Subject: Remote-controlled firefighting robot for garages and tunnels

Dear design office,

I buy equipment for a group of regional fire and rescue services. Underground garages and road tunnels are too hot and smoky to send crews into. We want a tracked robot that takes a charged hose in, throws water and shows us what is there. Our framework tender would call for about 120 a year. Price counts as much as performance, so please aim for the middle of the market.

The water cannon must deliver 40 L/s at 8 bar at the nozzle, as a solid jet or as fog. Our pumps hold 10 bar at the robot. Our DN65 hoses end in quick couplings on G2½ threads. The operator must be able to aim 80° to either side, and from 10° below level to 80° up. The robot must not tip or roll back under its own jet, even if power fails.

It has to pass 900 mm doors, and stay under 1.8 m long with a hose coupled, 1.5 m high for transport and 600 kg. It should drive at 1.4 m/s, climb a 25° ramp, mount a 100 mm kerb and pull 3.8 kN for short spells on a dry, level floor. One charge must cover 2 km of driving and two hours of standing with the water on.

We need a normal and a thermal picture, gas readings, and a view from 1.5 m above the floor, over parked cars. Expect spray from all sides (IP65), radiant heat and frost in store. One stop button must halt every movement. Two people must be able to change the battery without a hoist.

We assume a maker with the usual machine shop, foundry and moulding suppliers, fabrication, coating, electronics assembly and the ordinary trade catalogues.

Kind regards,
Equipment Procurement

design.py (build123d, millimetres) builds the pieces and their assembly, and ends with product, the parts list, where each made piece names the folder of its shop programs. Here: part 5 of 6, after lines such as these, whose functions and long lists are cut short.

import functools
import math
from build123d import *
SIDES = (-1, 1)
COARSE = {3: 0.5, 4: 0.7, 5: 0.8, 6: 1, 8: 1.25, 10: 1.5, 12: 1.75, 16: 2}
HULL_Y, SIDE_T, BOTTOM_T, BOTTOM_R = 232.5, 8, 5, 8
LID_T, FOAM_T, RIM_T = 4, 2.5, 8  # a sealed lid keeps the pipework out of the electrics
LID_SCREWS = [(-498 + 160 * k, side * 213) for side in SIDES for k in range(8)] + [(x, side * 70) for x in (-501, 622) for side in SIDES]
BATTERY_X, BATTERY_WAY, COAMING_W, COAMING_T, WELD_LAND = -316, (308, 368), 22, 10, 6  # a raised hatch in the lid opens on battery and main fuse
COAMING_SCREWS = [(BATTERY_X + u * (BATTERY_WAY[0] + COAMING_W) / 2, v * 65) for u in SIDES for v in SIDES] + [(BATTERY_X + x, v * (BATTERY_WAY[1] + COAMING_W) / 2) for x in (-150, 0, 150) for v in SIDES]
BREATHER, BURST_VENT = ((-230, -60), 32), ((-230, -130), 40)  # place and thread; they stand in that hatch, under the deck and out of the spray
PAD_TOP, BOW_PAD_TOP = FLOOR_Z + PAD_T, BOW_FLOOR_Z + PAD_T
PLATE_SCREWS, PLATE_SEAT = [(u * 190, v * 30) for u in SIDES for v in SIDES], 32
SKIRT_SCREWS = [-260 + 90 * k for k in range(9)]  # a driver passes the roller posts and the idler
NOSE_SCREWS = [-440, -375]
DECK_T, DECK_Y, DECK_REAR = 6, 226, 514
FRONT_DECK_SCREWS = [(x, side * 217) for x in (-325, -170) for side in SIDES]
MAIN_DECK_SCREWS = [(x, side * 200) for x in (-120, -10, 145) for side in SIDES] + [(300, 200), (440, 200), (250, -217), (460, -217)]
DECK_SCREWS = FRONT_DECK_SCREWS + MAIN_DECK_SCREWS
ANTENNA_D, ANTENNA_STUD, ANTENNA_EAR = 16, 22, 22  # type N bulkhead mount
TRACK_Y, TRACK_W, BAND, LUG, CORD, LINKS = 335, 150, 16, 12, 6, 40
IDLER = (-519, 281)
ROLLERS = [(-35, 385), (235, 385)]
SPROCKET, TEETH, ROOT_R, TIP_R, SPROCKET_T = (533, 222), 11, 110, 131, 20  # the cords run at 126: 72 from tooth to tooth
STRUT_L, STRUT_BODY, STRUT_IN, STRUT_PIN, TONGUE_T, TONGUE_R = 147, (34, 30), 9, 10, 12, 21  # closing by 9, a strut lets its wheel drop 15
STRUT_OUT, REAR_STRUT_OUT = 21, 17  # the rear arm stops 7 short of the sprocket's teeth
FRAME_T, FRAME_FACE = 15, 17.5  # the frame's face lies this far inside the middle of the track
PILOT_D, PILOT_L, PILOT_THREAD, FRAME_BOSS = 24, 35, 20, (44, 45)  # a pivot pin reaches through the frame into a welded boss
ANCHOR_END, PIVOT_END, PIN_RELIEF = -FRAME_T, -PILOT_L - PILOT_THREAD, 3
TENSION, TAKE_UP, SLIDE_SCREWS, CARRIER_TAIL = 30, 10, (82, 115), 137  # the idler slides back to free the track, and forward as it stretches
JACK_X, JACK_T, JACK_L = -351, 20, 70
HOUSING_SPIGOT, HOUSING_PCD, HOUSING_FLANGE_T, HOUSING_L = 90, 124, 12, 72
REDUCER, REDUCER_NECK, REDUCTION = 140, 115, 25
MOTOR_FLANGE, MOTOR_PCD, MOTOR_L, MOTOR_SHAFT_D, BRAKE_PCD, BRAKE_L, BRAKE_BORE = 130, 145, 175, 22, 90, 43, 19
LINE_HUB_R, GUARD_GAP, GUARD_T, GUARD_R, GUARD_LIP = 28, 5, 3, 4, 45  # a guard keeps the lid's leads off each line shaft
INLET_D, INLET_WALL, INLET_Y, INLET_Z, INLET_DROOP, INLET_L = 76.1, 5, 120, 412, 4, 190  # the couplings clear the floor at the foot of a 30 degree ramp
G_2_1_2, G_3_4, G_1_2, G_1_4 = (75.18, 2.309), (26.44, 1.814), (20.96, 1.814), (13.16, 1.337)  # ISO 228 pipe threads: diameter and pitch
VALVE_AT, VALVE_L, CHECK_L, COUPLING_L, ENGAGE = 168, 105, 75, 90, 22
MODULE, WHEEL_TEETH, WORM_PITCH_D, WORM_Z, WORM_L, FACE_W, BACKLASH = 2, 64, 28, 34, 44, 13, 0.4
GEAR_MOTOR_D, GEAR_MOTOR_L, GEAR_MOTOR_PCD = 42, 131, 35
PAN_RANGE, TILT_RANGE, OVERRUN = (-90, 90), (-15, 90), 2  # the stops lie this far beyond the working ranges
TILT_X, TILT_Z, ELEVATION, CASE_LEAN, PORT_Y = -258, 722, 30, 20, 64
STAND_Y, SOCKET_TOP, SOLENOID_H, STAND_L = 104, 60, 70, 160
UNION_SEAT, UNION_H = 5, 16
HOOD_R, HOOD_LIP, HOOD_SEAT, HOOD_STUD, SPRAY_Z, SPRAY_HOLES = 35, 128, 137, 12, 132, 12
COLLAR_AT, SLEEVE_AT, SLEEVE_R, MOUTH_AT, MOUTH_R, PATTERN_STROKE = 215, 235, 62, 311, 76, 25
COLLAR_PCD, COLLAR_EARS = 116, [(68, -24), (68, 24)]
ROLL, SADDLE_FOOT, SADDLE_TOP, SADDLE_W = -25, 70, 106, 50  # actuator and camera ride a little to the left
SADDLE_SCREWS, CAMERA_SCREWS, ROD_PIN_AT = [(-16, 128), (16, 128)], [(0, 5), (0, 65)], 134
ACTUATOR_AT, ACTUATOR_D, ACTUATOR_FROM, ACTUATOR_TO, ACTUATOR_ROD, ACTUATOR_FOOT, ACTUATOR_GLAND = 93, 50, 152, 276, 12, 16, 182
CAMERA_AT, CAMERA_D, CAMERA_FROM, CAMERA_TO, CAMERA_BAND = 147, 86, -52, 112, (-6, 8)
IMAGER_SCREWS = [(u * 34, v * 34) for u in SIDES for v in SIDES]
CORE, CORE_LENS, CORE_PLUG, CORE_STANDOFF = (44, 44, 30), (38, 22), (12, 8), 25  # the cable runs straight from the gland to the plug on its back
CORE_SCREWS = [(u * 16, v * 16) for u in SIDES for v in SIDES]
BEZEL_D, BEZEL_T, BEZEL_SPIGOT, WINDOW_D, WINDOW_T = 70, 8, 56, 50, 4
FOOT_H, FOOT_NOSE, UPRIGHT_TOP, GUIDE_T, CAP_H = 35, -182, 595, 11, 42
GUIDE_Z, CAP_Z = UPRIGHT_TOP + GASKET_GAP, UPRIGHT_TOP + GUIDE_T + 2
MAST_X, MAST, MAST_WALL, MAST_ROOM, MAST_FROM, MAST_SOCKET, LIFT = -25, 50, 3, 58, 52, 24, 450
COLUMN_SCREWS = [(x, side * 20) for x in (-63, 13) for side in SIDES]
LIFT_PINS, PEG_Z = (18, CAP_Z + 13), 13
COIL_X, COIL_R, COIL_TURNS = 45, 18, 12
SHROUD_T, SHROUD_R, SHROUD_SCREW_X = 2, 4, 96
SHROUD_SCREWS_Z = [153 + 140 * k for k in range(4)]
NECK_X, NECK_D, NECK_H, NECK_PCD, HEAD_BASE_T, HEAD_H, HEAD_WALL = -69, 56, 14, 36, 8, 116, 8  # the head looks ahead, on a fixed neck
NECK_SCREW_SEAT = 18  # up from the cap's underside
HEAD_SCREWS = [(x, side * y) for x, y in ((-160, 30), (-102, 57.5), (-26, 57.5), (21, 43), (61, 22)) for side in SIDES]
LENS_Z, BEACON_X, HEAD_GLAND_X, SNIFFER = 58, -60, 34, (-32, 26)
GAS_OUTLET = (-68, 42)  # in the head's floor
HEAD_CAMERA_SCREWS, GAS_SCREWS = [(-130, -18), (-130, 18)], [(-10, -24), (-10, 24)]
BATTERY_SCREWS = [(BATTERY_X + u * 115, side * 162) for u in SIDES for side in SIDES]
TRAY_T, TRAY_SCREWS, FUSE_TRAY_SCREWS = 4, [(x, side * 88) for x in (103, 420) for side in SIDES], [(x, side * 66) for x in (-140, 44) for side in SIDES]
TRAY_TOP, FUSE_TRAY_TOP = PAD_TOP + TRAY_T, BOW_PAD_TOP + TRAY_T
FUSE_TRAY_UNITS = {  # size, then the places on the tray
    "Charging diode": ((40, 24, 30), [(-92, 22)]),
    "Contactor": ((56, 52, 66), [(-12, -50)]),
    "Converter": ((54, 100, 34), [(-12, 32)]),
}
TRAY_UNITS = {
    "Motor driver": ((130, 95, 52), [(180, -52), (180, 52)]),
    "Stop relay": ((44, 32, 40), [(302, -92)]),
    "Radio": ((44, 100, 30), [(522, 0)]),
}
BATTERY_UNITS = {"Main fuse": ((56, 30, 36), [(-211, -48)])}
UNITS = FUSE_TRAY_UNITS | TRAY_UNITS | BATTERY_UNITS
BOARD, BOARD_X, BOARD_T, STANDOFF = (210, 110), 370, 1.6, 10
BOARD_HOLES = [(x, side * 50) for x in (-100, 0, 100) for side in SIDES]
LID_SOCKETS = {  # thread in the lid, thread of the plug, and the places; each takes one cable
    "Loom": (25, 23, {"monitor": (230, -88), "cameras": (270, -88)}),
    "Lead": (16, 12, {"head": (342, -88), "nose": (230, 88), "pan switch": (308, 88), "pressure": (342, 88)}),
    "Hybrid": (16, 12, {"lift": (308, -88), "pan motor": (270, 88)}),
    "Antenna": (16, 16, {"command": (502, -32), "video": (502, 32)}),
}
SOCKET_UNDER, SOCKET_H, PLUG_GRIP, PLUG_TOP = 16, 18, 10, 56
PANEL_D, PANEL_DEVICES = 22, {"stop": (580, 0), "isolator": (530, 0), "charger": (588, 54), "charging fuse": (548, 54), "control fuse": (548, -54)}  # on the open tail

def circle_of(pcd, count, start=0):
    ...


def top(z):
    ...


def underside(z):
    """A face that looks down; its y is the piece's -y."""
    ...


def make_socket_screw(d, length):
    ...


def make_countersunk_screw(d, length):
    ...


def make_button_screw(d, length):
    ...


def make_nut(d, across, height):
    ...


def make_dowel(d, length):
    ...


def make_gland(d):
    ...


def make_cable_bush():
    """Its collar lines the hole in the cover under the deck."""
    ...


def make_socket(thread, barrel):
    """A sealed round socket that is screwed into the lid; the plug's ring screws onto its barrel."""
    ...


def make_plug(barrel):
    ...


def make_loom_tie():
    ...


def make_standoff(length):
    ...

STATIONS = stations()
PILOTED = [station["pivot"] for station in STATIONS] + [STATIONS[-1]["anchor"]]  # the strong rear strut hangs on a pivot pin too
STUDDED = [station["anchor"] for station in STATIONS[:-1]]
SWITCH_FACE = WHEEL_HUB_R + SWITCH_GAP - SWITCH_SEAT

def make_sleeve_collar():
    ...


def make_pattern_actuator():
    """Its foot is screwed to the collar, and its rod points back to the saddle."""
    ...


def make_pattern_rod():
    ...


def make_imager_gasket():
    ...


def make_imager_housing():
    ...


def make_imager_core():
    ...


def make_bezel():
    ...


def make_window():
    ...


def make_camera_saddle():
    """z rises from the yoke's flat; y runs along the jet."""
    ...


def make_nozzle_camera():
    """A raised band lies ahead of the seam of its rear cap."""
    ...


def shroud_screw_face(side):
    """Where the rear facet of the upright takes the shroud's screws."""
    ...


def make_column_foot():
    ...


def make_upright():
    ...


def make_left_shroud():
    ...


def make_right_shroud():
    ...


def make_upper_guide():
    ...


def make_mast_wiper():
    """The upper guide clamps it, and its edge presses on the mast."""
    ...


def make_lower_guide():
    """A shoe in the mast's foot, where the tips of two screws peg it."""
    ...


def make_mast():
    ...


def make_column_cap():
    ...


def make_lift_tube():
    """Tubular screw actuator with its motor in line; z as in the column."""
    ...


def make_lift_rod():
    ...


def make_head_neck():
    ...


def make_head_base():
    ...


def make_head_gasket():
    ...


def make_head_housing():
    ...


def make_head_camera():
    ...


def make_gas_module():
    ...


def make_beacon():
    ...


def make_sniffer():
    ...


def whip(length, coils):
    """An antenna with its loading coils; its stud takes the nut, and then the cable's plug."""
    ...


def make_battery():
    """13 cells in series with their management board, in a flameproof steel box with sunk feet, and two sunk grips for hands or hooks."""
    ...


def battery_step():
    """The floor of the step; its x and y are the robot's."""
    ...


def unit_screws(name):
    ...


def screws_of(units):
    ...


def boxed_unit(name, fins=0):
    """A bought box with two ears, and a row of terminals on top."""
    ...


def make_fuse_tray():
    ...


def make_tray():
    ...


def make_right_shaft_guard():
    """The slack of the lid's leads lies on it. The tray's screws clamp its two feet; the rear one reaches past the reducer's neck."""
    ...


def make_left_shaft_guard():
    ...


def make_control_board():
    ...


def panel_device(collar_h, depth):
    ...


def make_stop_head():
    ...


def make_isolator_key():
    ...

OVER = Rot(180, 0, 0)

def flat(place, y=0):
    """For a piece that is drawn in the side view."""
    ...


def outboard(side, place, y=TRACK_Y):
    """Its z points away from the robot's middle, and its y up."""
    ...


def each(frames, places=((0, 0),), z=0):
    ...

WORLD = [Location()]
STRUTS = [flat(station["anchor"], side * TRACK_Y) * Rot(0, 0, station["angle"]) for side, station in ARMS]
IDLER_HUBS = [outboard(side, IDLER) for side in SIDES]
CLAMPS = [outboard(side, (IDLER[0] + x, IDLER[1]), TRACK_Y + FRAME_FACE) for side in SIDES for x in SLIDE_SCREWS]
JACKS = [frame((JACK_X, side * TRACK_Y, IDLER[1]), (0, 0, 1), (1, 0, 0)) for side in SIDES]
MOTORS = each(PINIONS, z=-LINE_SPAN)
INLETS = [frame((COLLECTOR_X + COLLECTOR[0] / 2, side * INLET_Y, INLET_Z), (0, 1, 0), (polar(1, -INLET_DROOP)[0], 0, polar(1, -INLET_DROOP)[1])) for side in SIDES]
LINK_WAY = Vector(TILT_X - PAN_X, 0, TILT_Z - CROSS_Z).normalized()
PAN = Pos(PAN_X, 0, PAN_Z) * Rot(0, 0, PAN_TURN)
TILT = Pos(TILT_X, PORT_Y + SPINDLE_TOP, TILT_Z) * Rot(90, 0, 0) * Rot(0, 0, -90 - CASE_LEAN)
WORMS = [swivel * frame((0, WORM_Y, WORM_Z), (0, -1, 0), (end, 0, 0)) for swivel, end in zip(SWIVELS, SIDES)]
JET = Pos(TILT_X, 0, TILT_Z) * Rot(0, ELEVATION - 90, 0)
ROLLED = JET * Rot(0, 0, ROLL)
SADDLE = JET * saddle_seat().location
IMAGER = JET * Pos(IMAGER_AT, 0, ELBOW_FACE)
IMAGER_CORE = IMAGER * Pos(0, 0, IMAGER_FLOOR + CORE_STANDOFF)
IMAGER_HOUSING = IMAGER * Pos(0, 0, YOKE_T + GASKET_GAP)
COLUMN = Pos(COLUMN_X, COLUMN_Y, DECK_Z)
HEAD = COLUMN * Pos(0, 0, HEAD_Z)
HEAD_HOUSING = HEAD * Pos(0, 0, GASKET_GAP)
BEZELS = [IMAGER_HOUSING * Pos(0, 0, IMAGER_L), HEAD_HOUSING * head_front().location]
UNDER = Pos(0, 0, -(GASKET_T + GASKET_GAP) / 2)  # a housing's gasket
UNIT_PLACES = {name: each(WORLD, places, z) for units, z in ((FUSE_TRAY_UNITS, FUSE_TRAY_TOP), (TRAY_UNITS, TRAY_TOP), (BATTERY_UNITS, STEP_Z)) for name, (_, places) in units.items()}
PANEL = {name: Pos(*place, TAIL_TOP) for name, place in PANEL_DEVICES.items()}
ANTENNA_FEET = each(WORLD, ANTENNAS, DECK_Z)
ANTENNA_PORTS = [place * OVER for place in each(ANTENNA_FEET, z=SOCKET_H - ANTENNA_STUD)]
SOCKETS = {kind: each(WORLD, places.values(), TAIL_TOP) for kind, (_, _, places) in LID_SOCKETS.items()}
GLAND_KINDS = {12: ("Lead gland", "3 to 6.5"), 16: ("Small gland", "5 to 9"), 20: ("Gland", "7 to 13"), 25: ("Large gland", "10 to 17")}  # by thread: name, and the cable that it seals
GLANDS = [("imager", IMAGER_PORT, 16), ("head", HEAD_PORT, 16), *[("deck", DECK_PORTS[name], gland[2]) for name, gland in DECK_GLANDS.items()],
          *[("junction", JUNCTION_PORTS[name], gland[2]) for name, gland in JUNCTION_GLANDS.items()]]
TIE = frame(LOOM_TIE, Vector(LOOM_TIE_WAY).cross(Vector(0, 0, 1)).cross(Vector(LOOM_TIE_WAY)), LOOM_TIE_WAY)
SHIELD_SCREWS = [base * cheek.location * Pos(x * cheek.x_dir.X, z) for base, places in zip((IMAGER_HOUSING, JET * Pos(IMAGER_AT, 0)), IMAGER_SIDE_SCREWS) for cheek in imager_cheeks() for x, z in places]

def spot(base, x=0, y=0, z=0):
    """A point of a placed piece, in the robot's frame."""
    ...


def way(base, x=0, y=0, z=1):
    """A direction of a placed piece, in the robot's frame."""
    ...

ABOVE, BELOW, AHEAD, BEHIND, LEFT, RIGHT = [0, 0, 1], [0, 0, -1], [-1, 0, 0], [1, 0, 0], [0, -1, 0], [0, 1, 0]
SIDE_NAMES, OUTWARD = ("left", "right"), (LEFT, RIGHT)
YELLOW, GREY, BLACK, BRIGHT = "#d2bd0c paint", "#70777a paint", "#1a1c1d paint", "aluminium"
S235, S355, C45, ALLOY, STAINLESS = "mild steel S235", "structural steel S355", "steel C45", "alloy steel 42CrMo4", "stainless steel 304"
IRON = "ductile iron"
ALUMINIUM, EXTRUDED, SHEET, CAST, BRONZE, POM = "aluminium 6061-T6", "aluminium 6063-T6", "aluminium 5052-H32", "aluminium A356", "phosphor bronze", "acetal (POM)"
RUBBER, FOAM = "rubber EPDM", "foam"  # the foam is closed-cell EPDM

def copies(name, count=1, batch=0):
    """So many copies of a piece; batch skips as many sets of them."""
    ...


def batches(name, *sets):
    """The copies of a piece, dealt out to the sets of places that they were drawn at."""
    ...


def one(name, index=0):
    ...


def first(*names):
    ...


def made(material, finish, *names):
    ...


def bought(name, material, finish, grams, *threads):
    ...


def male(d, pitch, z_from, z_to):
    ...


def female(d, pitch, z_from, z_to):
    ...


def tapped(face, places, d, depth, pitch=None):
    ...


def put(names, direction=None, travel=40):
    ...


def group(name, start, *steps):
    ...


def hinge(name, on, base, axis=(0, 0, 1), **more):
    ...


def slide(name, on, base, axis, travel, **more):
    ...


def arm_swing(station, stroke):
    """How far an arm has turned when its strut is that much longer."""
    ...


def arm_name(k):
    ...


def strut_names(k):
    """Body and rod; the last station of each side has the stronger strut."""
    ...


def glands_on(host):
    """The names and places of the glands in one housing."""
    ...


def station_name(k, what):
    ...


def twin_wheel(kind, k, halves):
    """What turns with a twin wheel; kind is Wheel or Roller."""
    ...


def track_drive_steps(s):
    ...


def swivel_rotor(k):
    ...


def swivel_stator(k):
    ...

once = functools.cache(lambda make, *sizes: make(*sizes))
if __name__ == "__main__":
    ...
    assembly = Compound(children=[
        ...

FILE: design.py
        ROLLED * Pos(0, 0, COLLAR_AT) * make_sleeve_collar(),  # Sleeve collar-1
        *[place * OVER * once(make_socket_screw, 4, 30) for place in each([ROLLED], circle_of(COLLAR_PCD, 3, 60), COLLAR_AT)],  # Collar screw
        ROLLED * make_pattern_actuator(),  # Pattern actuator-1
        ROLLED * Pos(ACTUATOR_AT, 0) * make_pattern_rod(),  # Pattern rod-1
        *[place * OVER * once(make_socket_screw, 5, 30) for place in each([ROLLED], COLLAR_EARS, COLLAR_AT - ACTUATOR_FOOT)],  # Actuator screw
        SADDLE * make_camera_saddle(),  # Camera saddle-1
        SADDLE * Pos(0, ROD_PIN_AT, 6) * make_dowel(5, 30),  # Rod pin-1
        *[place * once(make_socket_screw, 6, 35) for place in each([SADDLE], SADDLE_SCREWS, SADDLE_TOP - SADDLE_FOOT - 11)],  # Saddle screw
        ROLLED * Pos(CAMERA_AT, 0) * make_nozzle_camera(),  # Nozzle camera-1
        *[place * OVER * once(make_socket_screw, 6, 30) for place in each([SADDLE], CAMERA_SCREWS, 14)],  # Camera screw
        IMAGER_CORE * make_imager_core(),  # Thermal imager-1
        *[place * once(make_standoff, CORE_STANDOFF) for place in each([IMAGER_CORE * OVER], CORE_SCREWS)],  # Core standoff
        *[place * once(make_socket_screw, 3, 16) for place in each([IMAGER * OVER], CORE_SCREWS)],  # Imager core screw
        IMAGER_HOUSING * UNDER * make_imager_gasket(),  # Imager gasket-1
        IMAGER_HOUSING * make_imager_housing(),  # Imager housing-1
        *[place * once(make_socket_screw, 4, 50) for place in each([IMAGER * OVER], IMAGER_SCREWS)],  # Imager screw
        *[place * once(make_socket_screw, 3, 6) for place in SHIELD_SCREWS],  # Shield screw
        *[place * once(make_bezel) for place in BEZELS],  # Bezel
        BEZELS[0] * once(make_window),  # Infrared window-1
        BEZELS[1] * once(make_window),  # Head window-1
        ROLLED * Pos(CAMERA_AT, 0, CAMERA_TO - WINDOW_T - 2) * once(make_window),  # Camera glass-1

        COLUMN * make_column_foot(),  # Column foot-1
        COLUMN * Pos(0, 0, FOOT_H) * make_upright(),  # Upright-1
        *[place * OVER * once(make_countersunk_screw, 6, 55) for place in each([COLUMN], COLUMN_SCREWS, -DECK_T)],  # Column screw
        COLUMN * make_left_shroud(),  # Left shroud-1
        COLUMN * make_right_shroud(),  # Right shroud-1
        *[COLUMN * shroud_screw_face(side).location * Pos(z, 0, SHROUD_T) * once(make_button_screw, 4, 6) for side in SIDES for z in SHROUD_SCREWS_Z],  # Shroud screw
        COLUMN * Pos(0, 0, GUIDE_Z) * UNDER * make_mast_wiper(),  # Mast wiper-1
        COLUMN * Pos(0, 0, GUIDE_Z) * make_upper_guide(),  # Upper guide-1
        *[place * once(make_countersunk_screw, 6, 25) for place in each([COLUMN], COLUMN_SCREWS, GUIDE_Z + GUIDE_T)],  # Guide screw
        COLUMN * Pos(0, 0, MAST_FROM) * make_lower_guide(),  # Lower guide-1
        COLUMN * Pos(MAST_X, 0, MAST_FROM) * make_mast(),  # Mast-1
        *[COLUMN * outboard(side, (MAST_X, MAST_FROM + PEG_Z), MAST / 2) * once(make_socket_screw, 3, 6) for side in SIDES],  # Peg screw
        COLUMN * Pos(MAST_X, 0) * make_lift_tube(),  # Lift actuator-1
        COLUMN * Pos(MAST_X, 0) * make_lift_rod(),  # Lift rod-1
        *[COLUMN * flat((MAST_X, z), 30) * once(make_dowel, 8, 60) for z in LIFT_PINS],  # Lift pin
        COLUMN * Pos(0, 0, CAP_Z) * make_column_cap(),  # Column cap-1
        COLUMN * Pos(NECK_X, 0, CAP_Z + CAP_H) * make_head_neck(),  # Head neck-1
        HEAD * make_head_base(),  # Head base-1
        *[place * OVER * once(make_socket_screw, 5, 45) for place in each([COLUMN * Pos(NECK_X, 0)], circle_of(NECK_PCD, 4, 45), CAP_Z + NECK_SCREW_SEAT)],  # Neck screw
        HEAD_HOUSING * UNDER * make_head_gasket(),  # Head gasket-1
        HEAD_HOUSING * make_head_housing(),  # Head housing-1
        HEAD * make_head_camera(),  # Head camera-1
        HEAD * make_gas_module(),  # Gas module-1
        *[place * OVER * once(make_countersunk_screw, 4, 16) for place in each([HEAD], HEAD_CAMERA_SCREWS + GAS_SCREWS + HEAD_SCREWS, -HEAD_BASE_T)],  # Head screw
        HEAD_HOUSING * Pos(BEACON_X, 0, HEAD_H) * make_beacon(),  # Beacon-1
        BEZELS[1] * Pos(-SNIFFER[0], SNIFFER[1] - LENS_Z) * once(make_sniffer),  # Gas inlet-1
        HEAD * Pos(*GAS_OUTLET, -HEAD_BASE_T) * OVER * once(make_sniffer),  # Gas outlet-1
        ANTENNA_FEET[0] * whip(700, (157, 445)),  # Command antenna-1
        ANTENNA_FEET[1] * whip(840, (70, 386, 656)),  # Video antenna-1
        *[place * OVER * once(make_nut, ANTENNA_D, 21, 4) for place in each(ANTENNA_FEET, z=-DECK_T)],  # Antenna nut

        Pos(BATTERY_X, 0, BOW_PAD_TOP) * make_battery(),  # Battery-1
        Pos(0, 0, BOW_PAD_TOP) * make_fuse_tray(),  # Fuse tray-1
        Pos(0, 0, PAD_TOP) * make_tray(),  # Tray-1
        Location() * make_left_shaft_guard(),  # Left shaft guard-1
        Location() * make_right_shaft_guard(),  # Right shaft guard-1
        *[place * once(make_socket_screw, 8, 16) for place in each(WORLD, BATTERY_SCREWS, BOW_PAD_TOP + 5)],  # Battery screw
        *[place * once(make_socket_screw, 8, 14) for place in each(WORLD, FUSE_TRAY_SCREWS, FUSE_TRAY_TOP) + each(WORLD, TRAY_SCREWS, TRAY_TOP + GUARD_T)],  # Tray screw
        *[place * once(boxed_unit, "Motor driver", 9) for place in UNIT_PLACES["Motor driver"]],  # Motor driver
        UNIT_PLACES["Main fuse"][0] * boxed_unit("Main fuse"),  # Main fuse-1
        UNIT_PLACES["Charging diode"][0] * boxed_unit("Charging diode"),  # Charging diode-1
        UNIT_PLACES["Stop relay"][0] * boxed_unit("Stop relay"),  # Stop relay-1
        UNIT_PLACES["Contactor"][0] * boxed_unit("Contactor"),  # Contactor-1
        UNIT_PLACES["Converter"][0] * boxed_unit("Converter", 10),  # Converter-1
        UNIT_PLACES["Radio"][0] * boxed_unit("Radio"),  # Radio-1
        *[place * once(make_socket_screw, 4, 8) for name in UNITS for place in each(UNIT_PLACES[name], unit_screws(name), 3)],  # Unit screw
        *[place * once(make_standoff, STANDOFF) for place in each([Pos(BOARD_X, 0)], BOARD_HOLES, TRAY_TOP)],  # Standoff
        Pos(BOARD_X, 0, TRAY_TOP + STANDOFF) * make_control_board(),  # Control board-1
        *[place * once(make_socket_screw, 3, 6) for place in each([Pos(BOARD_X, 0)], BOARD_HOLES, TRAY_TOP + STANDOFF + BOARD_T)],  # Board screw
        PANEL["stop"] * panel_device(11, 55),  # Stop button-1
        PANEL["stop"] * make_stop_head(),  # Stop head-1
        PANEL["isolator"] * panel_device(11, 45),  # Isolator-1
        PANEL["isolator"] * make_isolator_key(),  # Isolator key-1
        PANEL["charger"] * panel_device(18, 35),  # Charging socket-1
        PANEL["charging fuse"] * once(panel_device, 24, 45),  # Charging fuse-1
        PANEL["control fuse"] * once(panel_device, 24, 45),  # Control fuse-1
        *[place * OVER * once(make_nut, PANEL_D, 27, 5) for place in each(PANEL.values(), z=-LID_T)],  # Panel nut
        *[place * once(make_cable_bush) for place in each([COLUMN], [(COIL_X, 0), (MAST_X, 0)], -DECK_T)],  # Cable bush
        *[place * once(make_gland, d) for _, place, d in GLANDS if d == 12],  # Lead gland
        *[place * once(make_gland, d) for _, place, d in GLANDS if d == 16],  # Small gland
        *[place * once(make_gland, d) for _, place, d in GLANDS if d == 20],  # Gland
        *[place * once(make_gland, d) for _, place, d in GLANDS if d == 25],  # Large gland
        *[place * once(make_socket, *LID_SOCKETS["Loom"][:2]) for place in SOCKETS["Loom"]],  # Loom socket
        *[place * once(make_plug, LID_SOCKETS["Loom"][1]) for place in SOCKETS["Loom"]],  # Loom plug
        *[place * once(make_socket, *LID_SOCKETS["Lead"][:2]) for place in SOCKETS["Lead"]],  # Lead socket
        *[place * once(make_plug, LID_SOCKETS["Lead"][1]) for place in SOCKETS["Lead"]],  # Lead plug
        *[place * once(make_socket, *LID_SOCKETS["Hybrid"][:2]) for place in SOCKETS["Hybrid"]],  # Hybrid socket
        *[place * once(make_plug, LID_SOCKETS["Hybrid"][1]) for place in SOCKETS["Hybrid"]],  # Hybrid plug
        *[place * once(make_socket, *LID_SOCKETS["Antenna"][:2]) for place in SOCKETS["Antenna"]],  # Antenna socket
        *[place * once(make_plug, LID_SOCKETS["Antenna"][1]) for place in SOCKETS["Antenna"] + ANTENNA_PORTS],  # Antenna plug
        TIE * make_loom_tie(),  # Loom tie-1
    ])

    STANDARD = {
        "Lid stop": "ISO7089 M6", "Lid screw": "ISO4762 M6x16", "Skirt screw": "ISO7380 M6x12", "Deck screw": "ISO10642 M6x16", "Deck nut": "CLINCH M6", "Pivot cap screw": "ISO10642 M4x16", "Strut pin": "ISO2338 10x24",
        "Pivot O-ring": "ORING 40x3", "Skid screw": "ISO4762 M10x45", "Clamp washer": "ISO7089 M12", "Clamp bolt": "ISO4017 M12x50", "Switch nut": "ISO4035 M8x1", "Peg screw": "ISO4762 M3x6",
        "Jack bolt": "ISO4017 M16x70", "Jack nut": "ISO4035 M16", "Wheel bearing inner": "BEARING 6204", "Wheel bearing outer": "BEARING 6204", "Wheel nut": "ISO4032 M16x1.5", "Wheel cap screw": "ISO10642 M4x12",
        "Post screw": "ISO4762 M8x40", "Roller bearing inner": "BEARING 6002", "Roller bearing outer": "BEARING 6002", "Roller nut": "ISO4032 M12x1.25", "Roller cap screw": "ISO10642 M4x12",
        "Motor screw": "ISO4762 M8x25", "Brake screw": "ISO4762 M5x50", "Housing O-ring": "ORING 140x2", "Housing screw": "ISO4762 M10x35", "Sprocket screw": "ISO4762 M10x30", "Hub bolt": "ISO4017 M12x30",
        "Collector screw": "ISO4762 M6x16", "Swivel O-ring": "ORING 71x3", "Worm bearing inner": "BEARING 6202", "Worm bearing outer": "BEARING 6202", "Worm set screw": "ISO4026 M4x4", "Lantern screw": "ISO4762 M4x35", "Lantern plug": "ISO4026 M6x6", "Worm plug": "ISO4026 M6x6", "Front plate screw": "ISO4762 M8x40",
        "Gear motor screw": "ISO10642 M4x30", "Pan screw": "ISO4762 M8x110", "Tilt screw": "ISO4762 M8x90", "Barrel screw": "ISO4762 M4x16", "Junction screw": "ISO10642 M4x12", "Stem screw": "ISO4762 M8x25",
        "Nozzle O-ring": "ORING 75x3", "Sleeve O-ring": "ORING 95x3", "Yoke screw": "ISO4762 M6x45", "Collar screw": "ISO4762 M4x30", "Actuator screw": "ISO4762 M5x30", "Rod pin": "ISO2338 5x30",
        "Saddle screw": "ISO4762 M6x35", "Camera screw": "ISO4762 M6x30", "Imager core screw": "ISO4762 M3x16", "Imager screw": "ISO4762 M4x50", "Column screw": "ISO10642 M6x55", "Shroud screw": "ISO7380 M4x6",
        "Guide screw": "ISO10642 M6x25", "Lift pin": "ISO2338 8x60", "Neck screw": "ISO4762 M5x45", "Head screw": "ISO10642 M4x16", "Battery screw": "ISO4762 M8x16", "Tray screw": "ISO4762 M8x14",
        "Unit screw": "ISO4762 M4x8", "Board screw": "ISO4762 M3x6", "Hatch screw": "ISO7380 M6x8", "Shield screw": "ISO4762 M3x6",
    }
    STRUT_NAME = "gas-hydraulic suspension strut with rebound spring, pulling, eyes 10 and 24, stroke 30: 400 N at 138 between eyes, 1330 N at 147, 3000 N at 168, with cushioned end stops"
    REAR_STRUT_NAME = "gas-hydraulic suspension strut with rebound spring, pulling, eyes 10 and 25, stroke 26: 500 N at 138 between eyes, 1700 N at 147, 7500 N at 164, with cushioned end stops"
    REDUCER_NAME = "right-angle bevel gearbox reducer 25:1, frame 140, input shaft 22, hollow shaft 40, 450 N m"
    MOTOR_NAME = "brushless servo motor 48 V 2 kW 3000 rpm, 6.4 N m (12.8 peak), frame 130, with encoder and thermistor"
    BRAKE_NAME = "spring-applied holding brake, size 08, 24 V 25 W, 12 N m at rest, bore 19"
    GEAR_MOTOR_NAME = "sealed planetary gear motor 24 V 2.5 A, 110 rpm, 2.7 N m, 42 mm, with encoder, IP67"
    VALVE_NAME = "ball valve G2 1/2, female, DN 65, 25 bar, with a cranked lever 250 long"
    COUPLING_NAME = "fire hose quick coupling KYK65, threaded socket with its hose tail, 16 bar"
    PATTERN_NAME = "electric linear actuator 24 V, 600 N, 6 mm/s, stroke 25, IP67, self-locking, with end switches"
    LIFT_NAME = "tubular electric linear actuator 24 V, 500 N, 20 mm/s, stroke 450, IP67, self-locking, with end switches"
    STOP_NAME = "sealed emergency stop switch, 22 mm hole, twist release, 2 NC, IP67"
    ISOLATOR_NAME = "battery isolator switch 48 V 200 A, 22 mm hole, IP67"
    SWIVEL_BEARING_NAME = "four-point contact ball bearing QJ1816-2RS, sealed, 80 x 100 x 10"
    DRIVE_BEARING_NAME = "deep groove ball bearing 6009-2RS, 45 x 75 x 16"
    CAMERA_NAME = "flameproof network camera 1080p 12 V 6 W, 86 mm stainless housing, IP68"
    PANEL_THREAD = male(PANEL_D, 1, 0, -14)

    pieces = {
        **made(S355, GREY, "Hull bottom", "Bow", "Hull side", "Hull rim", "Bulkhead", "Floor pad", "Tow pad"),
        **made(S355, BLACK, "Outrigger", "Track frame", "Jack block", "Frame boss"),
        **made(S235, YELLOW, "Hull lid", "Coaming", "Battery hatch", "Cover", "Cover back", "Deck", "Front deck", "Plug hatch"),
        **made(IRON, YELLOW, "Nose"),
        **made(S355, "#8c1c1c paint", "Front plate"),
        **made(FOAM, "black rubber", "Lid gasket", "Hatch gasket"),
        **made(RUBBER, "black rubber", "Junction gasket", "Imager gasket", "Head gasket", "Mast wiper"),
        **made(S355, "zinc steel", "Leading arm", "Trailing arm", "Idler carrier", "Idler wheel", "Track skid", "Bearing tube"),
        **made(ALLOY, "zinc steel", "Pivot pin", "Anchor pin", "Wheel axle", "Roller axle", "Drive shaft"),
        **made(BRONZE, "bronze", "Pivot bush", "Worm wheel"),
        **made(ALUMINIUM, BRIGHT, "Pivot cap", "Road wheel", "Roller", "Wheel cap", "Roller cap", "Roller post", "Sleeve collar", "Bezel", "Tray", "Fuse tray"),
        **made(C45, "steel", "Wheel spacer", "Roller spacer"),
        **made(ALLOY, "steel", "Worm"),
        **made(C45, "#565c5a paint", "Sprocket", "Sprocket hub", "Hub washer"),
        **made(C45, BLACK, "Bearing housing"),
        **made(STAINLESS, "stainless steel", "Collector", "Collector end", "Main pipe", "Stand pipe", "Spray hood", "Spider", "Baffle stem", "Branch socket", "Skirt shim"),
        **made(STAINLESS, YELLOW, "Inlet pipe", "Swivel flange", "Cross pipe", "Link pipe", "Spindle"),
        **made(STAINLESS, BLACK, "Outlet elbow"),
        **made(ALUMINIUM, YELLOW, "Gear case", "Case cover", "Motor lantern", "Worm cap", "Junction box", "Junction lid", "Yoke", "Imager housing"),
        **made(ALUMINIUM, "black anodised", "Pan base", "Nozzle body", "Baffle", "Pattern sleeve", "Camera saddle", "Head neck"),
        **made(ALUMINIUM, "#858b8c paint", "Column foot", "Column cap", "Head base"),
        **made(EXTRUDED, "#858b8c paint", "Upright"),
        **made(EXTRUDED, BRIGHT, "Mast"),
        **made(CAST, "#858b8c paint", "Head housing"),
        **made(SHEET, YELLOW, "Left shroud", "Right shroud"),
        **made(SHEET, BRIGHT, "Left shaft guard", "Right shaft guard"),
        **made(POM, "grey plastic", "Upper guide", "Lower guide"),
        **made("FR4", "green plastic", "Control board"),
        **{name: {"bought": standard} for name, standard in STANDARD.items()},
        "Towing eye": bought("eye bolt DIN 580 M16", "steel", "zinc steel", 280, male(16, 2, 0, -27)),
        "Head lamp": bought("LED head lamp 24 V 10 W, M36 barrel, IP67", "aluminium", "#3a3d3c plastic", 110, male(36, 1.5, 0, -14)),
        "Driving camera": bought("network camera 1080p 12 V 3 W, M33 barrel, IP67", "aluminium", "#3a3d3c plastic", 90, male(33, 1.5, 0, -14)),
        "Range sensor": bought("ultrasonic range sensor 24 V 0.5 W, 3 m, M22 barrel, IP67", "aluminium", "#3a3d3c plastic", 40, male(22, 1.5, 0, -14)),
        "Bonnet sprinkler": bought("deflector sprinkler G1/4 with a barb for 10 mm push-lock hose, 12 L/min", STAINLESS, "stainless steel", 80, male(*G_1_4, 0, -10)),
        "Track": bought("rubber track belt 150 x 72 x 40, flame-retardant, steel cords and cores", "rubber NR", "black rubber", 24000),
        "Strut": bought(STRUT_NAME, "steel", "zinc steel", 520), "Strut rod": bought(STRUT_NAME, "steel", "zinc steel", 160),
        "Rear strut": bought(REAR_STRUT_NAME, "steel", "zinc steel", 520), "Rear strut rod": bought(REAR_STRUT_NAME, "steel", "zinc steel", 160),
        "Skid spacer": bought("steel spacer 10.5 x 20 x 5", "steel", "zinc steel", 9),
        "Line shaft": bought("line shaft with two jaw couplings, keyed bores 22, 332 long, 60 N m, 4000 rpm", "aluminium", BRIGHT, 1100),
        "Lid screw seal": bought("bonded seal M6, 6.7 x 11 x 1", "steel", "zinc steel", 0.4), "Housing screw seal": bought("bonded seal M10, 10.7 x 16 x 1.5", "steel", "zinc steel", 1),
        "Drain seal": bought("bonded seal G 1/4, 13.74 x 20.57 x 2.03", STAINLESS, "stainless steel", 2), "Drain plug": bought("screw plug DIN 908 G1/4", STAINLESS, "stainless steel", 16, male(*G_1_4, 0, -12)),
        "Bilge plug": bought("screw plug DIN 906 R1/4", STAINLESS, "stainless steel", 7, male(*G_1_4, 0, -10)),
        "Breather": bought("membrane breather vent M32 x 1.5 with O-ring, 16 L/min at 1.2 kPa, IP68", "PA6", "black plastic", 20, male(BREATHER[1], 1.5, 0, -10)),
        "Burst vent": bought("pressure relief vent for battery boxes, M40 x 1.5 with O-ring, opens at 5 kPa, IP68", "aluminium", BRIGHT, 45, male(BURST_VENT[1], 1.5, 0, -10)),
        "Pressure transmitter": bought("pressure transmitter 0 to 25 bar, G1/4, 24 V, 4 to 20 mA, IP67", STAINLESS, "stainless steel", 80, male(*G_1_4, 0, -12)),
        "Housing circlip": {**bought("bore circlip DIN 472 75 x 2.5", "spring steel", "blackened steel", 19), "flexible": True},
        "Reducer": bought(REDUCER_NAME, "aluminium", "#3c5a78 paint", 9500, *tapped(top(-SIDE_T), circle_of(HOUSING_PCD, 6), 10, 20)),
        "Reducer output": bought(REDUCER_NAME, "steel", "steel", 3400), "Reducer pinion": bought(REDUCER_NAME, "steel", "steel", 500),
        "Drive motor": bought(MOTOR_NAME, "aluminium", BLACK, 6500, *tapped(underside(-MOTOR_L), circle_of(BRAKE_PCD, 3, 90), 5, 12)), "Motor rotor": bought(MOTOR_NAME, "steel", "steel", 3300),
        "Brake": bought(BRAKE_NAME, "steel", "zinc steel", 1356), "Brake disc": bought(BRAKE_NAME, "steel", "blackened steel", 144),
        "Drive key": bought("parallel key 12 x 8 x 50, DIN 6885 form A", C45, "steel", 36), "Swivel key": bought("parallel key 8 x 7 x 25, DIN 6885 form A", C45, "steel", 10),
        "Drive bearing inner": bought(DRIVE_BEARING_NAME, "steel", "steel", 90), "Drive bearing outer": bought(DRIVE_BEARING_NAME, "steel", "steel", 155),
        "Shaft seal": bought("rotary shaft seal 45 x 62 x 8, type AS, nbr", "rubber NBR", "black rubber", 18), "Dirt seal": bought("rotary shaft seal 90 x 110 x 12, type AS, nbr", "rubber NBR", "black rubber", 55),
        "Inlet valve": bought(VALVE_NAME, "brass", "#7a1a18 paint", 1900, female(*G_2_1_2, 0, ENGAGE), female(*G_2_1_2, VALVE_L, VALVE_L - ENGAGE - 1)), "Valve ball": bought(VALVE_NAME, "brass", "#b01c1c paint", 1150),
        "Check valve": bought("swing check valve G2 1/2, male and female, DN 65, 16 bar", "brass", "brass", 1700, male(*G_2_1_2, 0, -ENGAGE), female(*G_2_1_2, CHECK_L, CHECK_L - ENGAGE - 1)),
        "Hose coupling": bought(COUPLING_NAME, "aluminium", BLACK, 900, male(*G_2_1_2, 0, -ENGAGE)), "Hose tail": bought(COUPLING_NAME, "aluminium", "#c8241c paint", 850),
        "Spare coupling": bought("fire hose quick coupling KYK65, threaded socket, 16 bar", "aluminium", BLACK, 900, male(*G_2_1_2, 0, -ENGAGE)),
        "Hose nipple": bought("elbow hose fitting G1/2 for 10 mm push-lock hose", "brass", "brass", 90, male(*G_1_2, 0, -12)),
        "Weld elbow": bought("weld elbow 90 degrees, DN80 88.9 x 3, short radius", STAINLESS, YELLOW, 770),
        "Solenoid valve": bought("water solenoid valve, G3/4 union inlet, G1/2 outlet, 24 V 8 W, 16 bar, closed at rest, IP67", STAINLESS, "stainless steel", 1300, male(*G_3_4, UNION_H, UNION_SEAT),
                                 female(*G_1_2, SOLENOID_H, SOLENOID_H - 16)),
        "Valve union": bought("union tail G1/2 with a G3/4 swivel nut and flat seal", STAINLESS, "stainless steel", 70, male(*G_1_2, 0, -13), female(*G_3_4, UNION_H - 1, UNION_SEAT)),
        "Guide ring": {**bought("slit guide ring 97.3 x 100.3 x 9.7", "PTFE", "grey plastic", 10), "flexible": True},
        "Swivel bearing inner": bought(SWIVEL_BEARING_NAME, "steel", "steel", 63), "Swivel bearing outer": bought(SWIVEL_BEARING_NAME, "steel", "steel", 89),
        "Circlip": {**bought("spiral retaining ring 80 x 2.5, two turns, for a shaft circlip groove to DIN 471", "spring steel", "blackened steel", 29), "flexible": True},
        **dict.fromkeys(("Wheel pin", "Stop pin"), bought("hardened dowel pin 6 m6 x 20, steel, ISO 8734", "hardened steel, 60 HRC", "ground steel", 4.4)),
        "Gear motor": bought(GEAR_MOTOR_NAME, "steel", BLACK, 680, *tapped(top(0), circle_of(GEAR_MOTOR_PCD, 4, 45), 4, 8)), "Gear motor shaft": bought(GEAR_MOTOR_NAME, "steel", "steel", 20),
        "Home switch": bought("inductive proximity switch M8 x 1, 24 V, NPN, 2 mm on all metals, IP67", STAINLESS, "stainless steel", 18, male(8, 1, 14, SWITCH_FACE)),
        **dict.fromkeys(("Grease nipple", "Pivot nipple"), bought("grease nipple DIN 71412 A, M6", "steel", "zinc steel", 3, male(6, 1, 0, -5))),
        "Pattern actuator": bought(PATTERN_NAME, "aluminium", BLACK, 620), "Pattern rod": bought(PATTERN_NAME, STAINLESS, "stainless steel", 80),
        "Nozzle camera": bought(CAMERA_NAME, STAINLESS, "stainless steel", 1600, *tapped(Plane((SADDLE_TOP - CAMERA_AT, 0, 0), x_dir=(0, -1, 0), z_dir=(-1, 0, 0)), CAMERA_SCREWS, 6, 11)),
        "Thermal imager": bought("thermal imaging core 384 x 288, 12 V 2 W, Ethernet", "aluminium", "black plastic", 160, *tapped(underside(0), CORE_SCREWS, 3, 7)),
        "Camera glass": bought(CAMERA_NAME, "glass", "#20282c plastic", 20), "Head window": bought("coated window 50 x 4", "glass", "#20282c plastic", 20),
        "Infrared window": bought("coated germanium window 50 x 4", "germanium", "#20282c plastic", 42),
        "Lift actuator": bought(LIFT_NAME, "aluminium", BRIGHT, 1500), "Lift rod": bought(LIFT_NAME, STAINLESS, "stainless steel", 450),
        "Head camera": bought("zoom camera block 1080p 12 V 4 W, Ethernet", "aluminium", "black plastic", 270, *tapped(underside(0), HEAD_CAMERA_SCREWS, 4, 9)),
        "Gas module": bought("pumped gas detector for 8 gases, 12 V 3 W, CAN", "ABS", "grey plastic", 260, *tapped(underside(0), GAS_SCREWS, 4, 9)),
        "Beacon": bought("LED signal lamp 12 V 0.5 W, red, M12", "PC", "#ff2a1a plastic", 10, male(12, 1, 0, -14)),
        **dict.fromkeys(("Gas inlet", "Gas outlet"), bought("sintered gas filter and flame arrester M10 x 1", STAINLESS, "stainless steel", 12, male(10, 1, 0, -12))),
        "Command antenna": bought("whip antenna 433 MHz, 700 mm, type N bulkhead mount", "steel", "black plastic", 130, male(ANTENNA_D, 1, 0, -ANTENNA_STUD)),
        "Video antenna": bought("whip antenna 1.4 GHz, 840 mm, type N bulkhead mount", "steel", "black plastic", 100, male(ANTENNA_D, 1, 0, -ANTENNA_STUD)),
        "Antenna nut": bought("bulkhead nut for a type N mount", "brass", "nickel", 5, female(ANTENNA_D, 1, 0, 4)),
        "Battery": bought("lithium battery 48 V 80 Ah, 13S, 200 A, with protection board and thermistor, in a flameproof box", "steel", "#2c3a4c paint", 42000, *tapped(battery_step(), screws_of(BATTERY_UNITS), 4, 8)),
        "Motor driver": bought("brushless servo driver 48 V, 50 A (100 A peak), CAN", "aluminium", BRIGHT, 900),
        "Main fuse": bought("fuse 200 A 58 V in a covered holder", "PA6", "black plastic", 110),
        "Control fuse": bought("fuse 15 A 58 V, 10 x 38, in a panel holder with a screw cap, 22 mm hole, IP67", "PA6", "black plastic", 40, PANEL_THREAD),
        "Charging fuse": bought("fuse 30 A 58 V, 10 x 38, in a panel holder with a screw cap, 22 mm hole, IP67", "PA6", "black plastic", 40, PANEL_THREAD),
        "Charging diode": bought("ideal diode module 80 V 25 A", "aluminium", "black plastic", 50),
        "Stop relay": bought("relay with forced contacts, 24 V 20 A, coil 24 V 1 W", "PA6", "black plastic", 70),
        "Contactor": bought("contactor 48 V 200 A with precharge, coil 24 V 3 W", "PA6", "black plastic", 380),
        "Converter": bought("DC-DC converter 48 V to 24 V, 15 A", "aluminium", BRIGHT, 330),
        "Radio": bought("command and video radio 12 V 10 W, CAN and 4 Ethernet ports", "aluminium", BLACK, 220),
        **{name: bought(f"brass standoff M3 x {length}, male and female", "brass", "brass", length / 5, male(3, 0.5, 0, -6), female(3, 0.5, length, length - 7))
           for name, length in (("Standoff", STANDOFF), ("Core standoff", CORE_STANDOFF))},
        "Stop button": bought(STOP_NAME, "PA6", "yellow plastic", 45, PANEL_THREAD), "Stop head": bought(STOP_NAME, "PA6", "red plastic", 12),
        "Isolator": bought(ISOLATOR_NAME, "PA6", "black plastic", 140, PANEL_THREAD), "Isolator key": bought(ISOLATOR_NAME, "PA6", "red plastic", 15),
        "Charging socket": bought("charging socket 60 V 20 A with cap, 22 mm hole, IP67", "PA6", "black plastic", 50, PANEL_THREAD),
        "Cable bush": bought("cable grommet for an 18 mm hole", "rubber EPDM", "black rubber", 2),
        "Panel nut": bought("panel nut M22 x 1", "brass", "nickel", 10, female(PANEL_D, 1, 0, 5)),
        "Bulkhead grommet": bought("cable grommet for a 70 mm hole", "rubber EPDM", "black rubber", 14),
        "Loom tie": bought("steel cable tie, 8 wide", STAINLESS, "stainless steel", 3),
        **{name: bought(f"brass cable gland M{d} x 1.5 for a tapped wall, seals {seals} mm, IP68", "brass", "nickel", 2 * d, male(d, 1.5, 0, -7)) for d, (name, seals) in GLAND_KINDS.items()},
    }
    pieces["Stem screw"] |= {"material": STAINLESS, "finish": "stainless steel"}
    for kind, sold_as in (("Loom", "keyed connector M23, 19 pins, 8 A"), ("Lead", "keyed connector M12, 12 pins, 1.5 A"), ("Hybrid", "keyed connector M12, Y-coded, 4 pins of 6 A and 4 for signals"),
                          ("Antenna", "coaxial connector, type N")):
        thread, barrel, _ = LID_SOCKETS[kind]
        pieces[f"{kind} socket"] = bought(f"{sold_as}, panel socket M{thread} x 1.5, IP67", "brass", "nickel", 2 * thread, male(thread, 1.5, 0, -SOCKET_UNDER), male(barrel, 1, SOCKET_H, SOCKET_H - PLUG_GRIP))
        pieces[f"{kind} plug"] = bought(f"{sold_as}, cable plug, IP67", "brass", "nickel", 3 * barrel, female(barrel, 1, SOCKET_H - PLUG_GRIP, SOCKET_H))
    pieces["Pivot pin"]["threads"] = [male(16, 1.5, PIVOT_END, -PILOT_L - PIN_RELIEF)]
    pieces["Anchor pin"]["threads"] = [male(16, 1.5, ANCHOR_END, -PIN_RELIEF)]
    pieces["Frame boss"]["threads"] = [female(16, 1.5, FRAME_T - PILOT_L, -FRAME_BOSS[1])]
    pieces["Jack block"]["threads"] = [female(16, COARSE[16], JACK_T, 0)]
    pieces["Stand pipe"]["threads"] = [male(*G_1_2, -3, -14), male(16, 1.5, HOOD_SEAT + 3, HOOD_SEAT + HOOD_STUD)]
    pieces["Spray hood"]["threads"] = [female(16, 1.5, HOOD_SEAT, HOOD_SEAT + HOOD_STUD + 2)]
    pieces["Inlet pipe"]["threads"] = [male(*G_2_1_2, VALVE_AT, INLET_L)]
    pieces["Track frame"]["threads"] = tapped(top(FRAME_T / 2), STUDDED, 16, FRAME_T, 1.5)

    BACKED_OFF, LOOSENED = 360 * TENSION / COARSE[16], 90
    bodies, joints, loops, couples, drives = {"hull": ["Hull bottom-1"]}, [], [], [], []
    joins = [["Hull bottom-1", copy, "weld"] for copy in [*copies("Hull side", 2), *copies("Floor pad", 4, 2), *first("Bow", "Hull rim", "Tow pad")]]
    joins += [["Bow-1", copy, "weld"] for copy in [*copies("Hull side", 2), *copies("Floor pad", 8), *first("Bulkhead", "Hull rim")]]
    joins += [["Hull lid-1", "Coaming-1", "weld"]] + [[nut, "Cover-1", "press"] for nut in copies("Deck nut", len(DECK_SCREWS))]
    for s, side in enumerate(SIDE_NAMES):
        track, rotor, carrier, idler, jack, valve = [f"{side} {what}" for what in ("track", "rotor", "tensioner", "idler", "jack bolt", "valve")]
        bodies[track] = [one(name, s) for name in ("Sprocket", "Sprocket hub", "Hub washer", "Hub bolt", "Drive shaft", "Reducer output")] + copies("Sprocket screw", 6, s) + copies("Drive key", 2, s) + copies("Drive bearing inner", 2, s)
        bodies[rotor] = [one(name, s) for name in ("Motor rotor", "Line shaft", "Reducer pinion", "Brake disc")]
        bodies[carrier] = [one("Idler carrier", s), one("Bearing tube", 8 + s), *copies("Wheel bearing outer", 2, 8 + s)]
        bodies[idler] = twin_wheel("Wheel", 8 + s, copies("Idler wheel", 2, s))
        bodies[jack] = [one("Jack bolt", s), one("Jack nut", s)]
        bodies[valve] = [one("Valve ball", s)]
        clamps = {f"{side} clamp {k % 2 + 1}": k for k in (2 * s, 2 * s + 1)}
        bodies |= {name: [one("Clamp bolt", k), one("Clamp washer", k)] for name, k in clamps.items()}
        joints += [{**hinge(name, "hull", CLAMPS[k], range=[0, LOOSENED], pitch=COARSE[12]), "type": "screw"} for name, k in clamps.items()]
        joints += [hinge(track, "hull", flat(SPROCKET, SIDES[s] * TRACK_Y)), hinge(rotor, "hull", MOTORS[s]),
                   slide(carrier, "hull", IDLER_HUBS[s], (-SIDES[s], 0, 0), [0, TENSION], after={jack: BACKED_OFF, **dict.fromkeys(clamps, LOOSENED)}, holds_by=[one("Clamp washer", 2 * s), one("Idler carrier", s)]),
                   hinge(idler, carrier, flat(IDLER, SIDES[s] * TRACK_Y)),
                   {**hinge(jack, "hull", JACKS[s], range=[0, BACKED_OFF], pitch=COARSE[16]), "type": "screw"},
                   hinge(valve, "hull", INLETS[s] * Pos(0, 0, VALVE_AT + VALVE_L / 2), (-1, 0, 0), range=[0, 90], holds_by=[one("Inlet valve", s), one("Valve ball", s)])]
        couples.append({"follows": rotor, "drive": track, "ratio": REDUCTION, "between": [one("Reducer pinion", s), one("Reducer output", s)], "unit": True})
        drives.append({"joint": track, "by": [one("Drive motor", s), one("Motor rotor", s)], "rated": 147, "peak": 295, "speed": 720, "brake": True})
        runners = [(idler, one("Idler wheel", 2 * s))]
        for k in range(4 * s, 4 * s + 4):
            station, stroke = STATIONS[k % 4], REAR_STRUT_OUT if k % 4 == 3 else STRUT_OUT
            arm, wheel, strut, rod = [station_name(k, what) for what in ("arm", "wheel", "strut", "strut rod")]
            bodies[arm] = [arm_name(k), *[one(name, k) for name in ("Pivot cap", "Pivot O-ring", "Pivot nipple", "Strut pin", "Bearing tube")], *copies("Pivot bush", 2, k), *copies("Pivot cap screw", 4, k), *copies("Wheel bearing outer", 2, k)]
            bodies[wheel], bodies[strut], bodies[rod] = twin_wheel("Wheel", k, copies("Road wheel", 2, k)), *[[copy] for copy in strut_names(k)]
            joins += [[copy, arm_name(k), "press"] for copy in [one("Strut pin", k), one("Bearing tube", k), *copies("Pivot bush", 2, k)]]
            joints += [hinge(arm, "hull", flat(station["pivot"], SIDES[s] * TRACK_Y), (0, 0, 1 if k % 4 else -1), range=[arm_swing(station, -STRUT_IN), arm_swing(station, stroke)], holds_by="load"),
                       hinge(wheel, arm, flat(station["wheel"], SIDES[s] * TRACK_Y)), hinge(strut, "hull", STRUTS[k]), slide(rod, strut, STRUTS[k], (-1, 0, 0), [-STRUT_IN, stroke])]
            loops.append({"between": [rod, arm], "at": spot(STRUTS[k], -STRUT_L), "axis": RIGHT})
            runners.append((wheel, one("Road wheel", 2 * k)))
        for k in (2 * s, 2 * s + 1):
            roller = f"{side} roller {k % 2 + 1}"
            bodies[roller] = twin_wheel("Roller", k, copies("Roller", 2, k))
            joints.append(hinge(roller, "hull", flat(ROLLERS[k % 2], SIDES[s] * TRACK_Y)))
            runners.append((roller, one("Roller", 2 * k)))
        couples += [{"follows": joint, "drive": track, "between": [wheel, one("Sprocket", s)], "belt": one("Track", s)} for joint, wheel in runners]
        joins += [[one(host, s), copy, "weld"] for host in ("Hull side", "Track frame") for copy in copies("Outrigger", 4, s)]
        joins += [[one("Hull side", s), copy, "weld"] for copy in first("Hull rim", "Bulkhead")]
        joins += [[one("Track frame", s), copy, "weld"] for copy in copies("Frame boss", len(PILOTED), s)] + [[one("Bearing tube", 8 + s), one("Idler carrier", s), "press"]]
        joins.append([one("Housing circlip", s), one("Bearing housing", s), "snap"])
        joins += [[one("Track frame", s), one("Jack block", s), "weld"], ["Collector-1", one("Collector end", s), "weld"], ["Collector-1", one("Inlet pipe", s), "weld"]]

    for k, (name, on) in enumerate((("pan", "hull"), ("tilt", "pan"))):
        bodies[f"{name} worm"] = [one("Worm", k), one("Gear motor shaft", k), one("Worm set screw", k), *copies("Worm bearing inner", 2, k)]
        joints.append(hinge(f"{name} worm", on, WORMS[k]))
        couples.append({"follows": f"{name} worm", "drive": name, "ratio": -WHEEL_TEETH, "between": [one("Worm", k), one("Worm wheel", k)]})
        drives.append({"joint": name, "by": [one("Gear motor", k), one("Gear motor shaft", k)], "rated": 69, "peak": 80, "speed": 10})  # 2.7 N m x 64 x 0.4; the bridge gives 2.9 A at most
    bodies["pan"] = [*swivel_rotor(0), *swivel_stator(1), *copies("Weld elbow", 4)[1:], *first("Cross pipe", "Link pipe", "Valve union", "Solenoid valve", "Stand pipe", "Spray hood", "Junction box", "Junction gasket", "Junction lid"), "Branch socket-2",
                     *copies("Tilt screw", 4), *copies("Junction screw", 4), *glands_on("junction")]
    bodies["tilt"] = [*swivel_rotor(1), *first("Outlet elbow", "Spider", "Baffle stem", "Baffle", "Nozzle body", "Nozzle O-ring", "Sleeve O-ring", "Yoke", "Pattern rod", "Camera saddle", "Rod pin", "Nozzle camera",
                                               "Camera glass", "Thermal imager", "Imager gasket", "Imager housing", "Bezel", "Infrared window"), *glands_on("imager"),
                      *[copy for name, count in (("Stem screw", 2), ("Yoke screw", 4), ("Saddle screw", 2), ("Camera screw", 2), ("Core standoff", 4), ("Imager core screw", 4), ("Imager screw", 4), ("Shield screw", 6), ("Guide ring", 2)) for copy in copies(name, count)]]
    bodies["pattern"] = [*first("Pattern sleeve", "Sleeve collar", "Pattern actuator"), *copies("Collar screw", 3), *copies("Actuator screw", 2)]
    bodies["lift"] = [*first("Mast", "Lower guide", "Lift rod", "Column cap", "Head neck", "Head base", "Head gasket", "Head housing", "Head window", "Head camera", "Gas module", "Beacon", "Gas inlet", "Gas outlet"), "Lift pin-2", "Bezel-2",
                      *glands_on("head"), *copies("Peg screw", 2), *copies("Neck screw", 4), *copies("Head screw", 14)]
    pan_ends, tilt_ends = [[low - drawn - OVERRUN, high - drawn + OVERRUN] for (low, high), drawn in ((PAN_RANGE, 0), (TILT_RANGE, ELEVATION))]
    stops = [{"joint": name, "at": end, "between": [one("Wheel pin", k), pin]} for k, (name, ends) in enumerate((("pan", pan_ends), ("tilt", tilt_ends[::-1]))) for end, pin in zip(ends, copies("Stop pin", 2, k))]
    joints = [hinge("pan", "hull", PAN, range=pan_ends), hinge("tilt", "pan", TILT, (0, 0, -1), range=tilt_ends), slide("pattern", "tilt", JET, (0, 0, 1), [0, PATTERN_STROKE]),
              slide("lift", "hull", COLUMN * Pos(MAST_X, 0), (0, 0, 1), [0, LIFT]), *joints]
    drives += [{"joint": "pattern", "by": first("Pattern rod", "Pattern actuator"), "rated": 600, "peak": 600, "speed": 6}, {"joint": "lift", "by": first("Lift actuator", "Lift rod"), "rated": 500, "peak": 500, "speed": 20}]

    PAN_PIPES = ["Spindle-1", "Weld elbow-2", "Cross pipe-1", "Weld elbow-3", "Link pipe-1", "Weld elbow-4", "Swivel flange-2"]
    RISER = first("Collector", "Main pipe", "Weld elbow", "Swivel flange")
    joins += [[a, b, "weld"] for run in (PAN_PIPES, RISER, first("Cover", "Cover back"), ["Outlet elbow-1", "Spindle-2"], first("Main pipe", "Branch socket"), ["Cross pipe-1", "Branch socket-2"]) for a, b in zip(run, run[1:])]
    joins += [[a, b, "glue"] for a, b in (first("Bezel", "Imager housing"), ("Bezel-2", "Head housing-1"), first("Infrared window", "Bezel"), ("Head window-1", "Bezel-2"))]
    joins += [[a, b, "press"] for a, b in (first("Lift pin", "Column foot"), ("Lift pin-2", "Column cap-1"), first("Rod pin", "Camera saddle"), *[(bush, "Deck-1") for bush in copies("Cable bush", 2)],
                                           *[(one(seal, k), one(host, k)) for seal, host in (("Shaft seal", "Bearing housing"), ("Dirt seal", "Case cover")) for k in (0, 1)])]
    joins += [[one(ring, k), one(host, k // 2), "press"] for ring, host in (("Drive bearing inner", "Drive shaft"), ("Worm bearing inner", "Worm")) for k in range(4)]
    joins += [[pin, one(host, k), "press"] for k in (0, 1) for host, pins in (("Worm wheel", [one("Wheel pin", k)]), ("Case cover", copies("Stop pin", 2, k))) for pin in pins]
    joins += [[one("Swivel bearing outer", k), one(("Gear case", "Case cover")[k % 2], k // 2), "press"] for k in range(4)]

    jet, saddle_up, link = way(JET), way(SADDLE), [round(v, 6) for v in LINK_WAY]
    unit_screws_on = batches("Unit screw", *map(screws_of, (FUSE_TRAY_UNITS, TRAY_UNITS, BATTERY_UNITS)))
    lid_fixings, hatch_fixings = zip(*[batches(name, LID_SCREWS, COAMING_SCREWS) for name in ("Lid stop", "Lid screw seal", "Lid screw")])
    front_deck_screws, main_deck_screws = batches("Deck screw", FRONT_DECK_SCREWS, MAIN_DECK_SCREWS)
    skirt_screws = batches("Skirt screw", *[NOSE_SCREWS, SKIRT_SCREWS] * 2)
    # Pipe threads, the screws in the floors of the small housings and the gear cases' faces take sealant; all other fixed screws and nuts take threadlocker.
    # Wheel nuts take 90 N m, roller nuts 40.
    # Spindles and swivel flanges are finished before they are welded to their elbows: one TIG pass on a thin neck, away from the fits, with a copper chill in the bore.
    # The control and charging fuses are changed from outside, on the tail. Battery and main fuse need no hoist: with the monitor panned aside, nose, front deck and battery hatch come off.
    # For drives and board, in the workshop, the deck's hatch comes off and the lid's plugs are pulled. With the skirt screws out, cover, pipework, monitor and column lift off as one,
    # slung at the cross pipe and the inlets; the lid's leads have loops that let it rise 120, and a hand then pulls their plugs and frees the isolator's lugs.
    # A dead robot is towed with the six screws of each sprocket out, which frees the tracks from the brakes; it is slung and lashed at the outriggers.
    order = [
        put("Hull bottom-1"), put("Bow-1", AHEAD), put([*copies("Floor pad", 12), *first("Bulkhead", "Tow pad")], ABOVE, 250), *[put(one("Hull side", s), OUTWARD[s]) for s in (0, 1)], put("Hull rim-1", ABOVE, 80),
        *[step for s in (0, 1) for step in (put(copies("Outrigger", 4, s), OUTWARD[s], 100), group(f"{SIDE_NAMES[s]} frame", one("Track frame", s), put(copies("Frame boss", len(PILOTED), s), OUTWARD[1 - s])),
                                            put(f"@{SIDE_NAMES[s]} frame", OUTWARD[s], 100), put(one("Jack block", s), OUTWARD[s], 100))],
        put("Bilge plug-1", BELOW), put("Front plate-1", AHEAD), put(copies("Front plate screw", len(PLATE_SCREWS)), AHEAD, 90), put("Towing eye-1", BEHIND), {"put": copies("Bulkhead grommet", 2), "in_place": "opened"},
        *[step for s in (0, 1) for step in (group(f"{SIDE_NAMES[s]} jack", one("Jack bolt", s), put(one("Jack nut", s), AHEAD, 80)), put(f"@{SIDE_NAMES[s]} jack", BEHIND, 80))],
        *track_drive_steps(0), *track_drive_steps(1),
        group("fuses", "Fuse tray-1", put(first(*FUSE_TRAY_UNITS), ABOVE), put(unit_screws_on[0], ABOVE, 80)), put("@fuses", ABOVE, 250),
        group("electrics", "Tray-1", put([*copies("Motor driver", 2), *first("Stop relay", "Radio"), *copies("Standoff", len(BOARD_HOLES))], ABOVE), put(unit_screws_on[1], ABOVE, 80),
              put("Control board-1", ABOVE), put(copies("Board screw", len(BOARD_HOLES)), ABOVE)),
        put("@electrics", ABOVE, 250), put(first("Left shaft guard", "Right shaft guard"), ABOVE, 250), put(copies("Tray screw", 8), ABOVE, 250), put("Lid gasket-1", ABOVE, 80), put(lid_fixings[0], ABOVE, 80),
        group("lid", "Hull lid-1", put("Coaming-1", ABOVE), put(first("Stop button", "Stop head"), ABOVE, 70), put(first("Isolator", "Isolator key"), ABOVE, 70), put(first("Charging socket", "Charging fuse", "Control fuse"), ABOVE, 70),
              *[put(copies(f"{kind} socket", len(places)), ABOVE) for kind, places in SOCKETS.items()], put(copies("Panel nut", len(PANEL)), BELOW, 70)),
        put("@lid", ABOVE, 120), *[put(names, ABOVE, 80) for names in lid_fixings[1:]],
        group("pipework", "Collector-1", *[put(one("Collector end", s), OUTWARD[s]) for s in (0, 1)], put(copies("Inlet pipe", 2), way(INLETS[0])), put("Main pipe-1", AHEAD), put("Weld elbow-1", AHEAD),
              put("Swivel flange-1", ABOVE), put("Branch socket-1", RIGHT), put("Hose nipple-1", RIGHT), put("Drain seal-1", BEHIND), put("Drain plug-1", BEHIND), put("Pressure transmitter-1", AHEAD)),
        put("@pipework", ABOVE, 100), group("cover", "Cover-1", put("Cover back-1", BEHIND), put(copies("Deck nut", len(DECK_SCREWS)), BELOW)), put("@cover", ABOVE, 170), put(copies("Collector screw", 4), BEHIND),
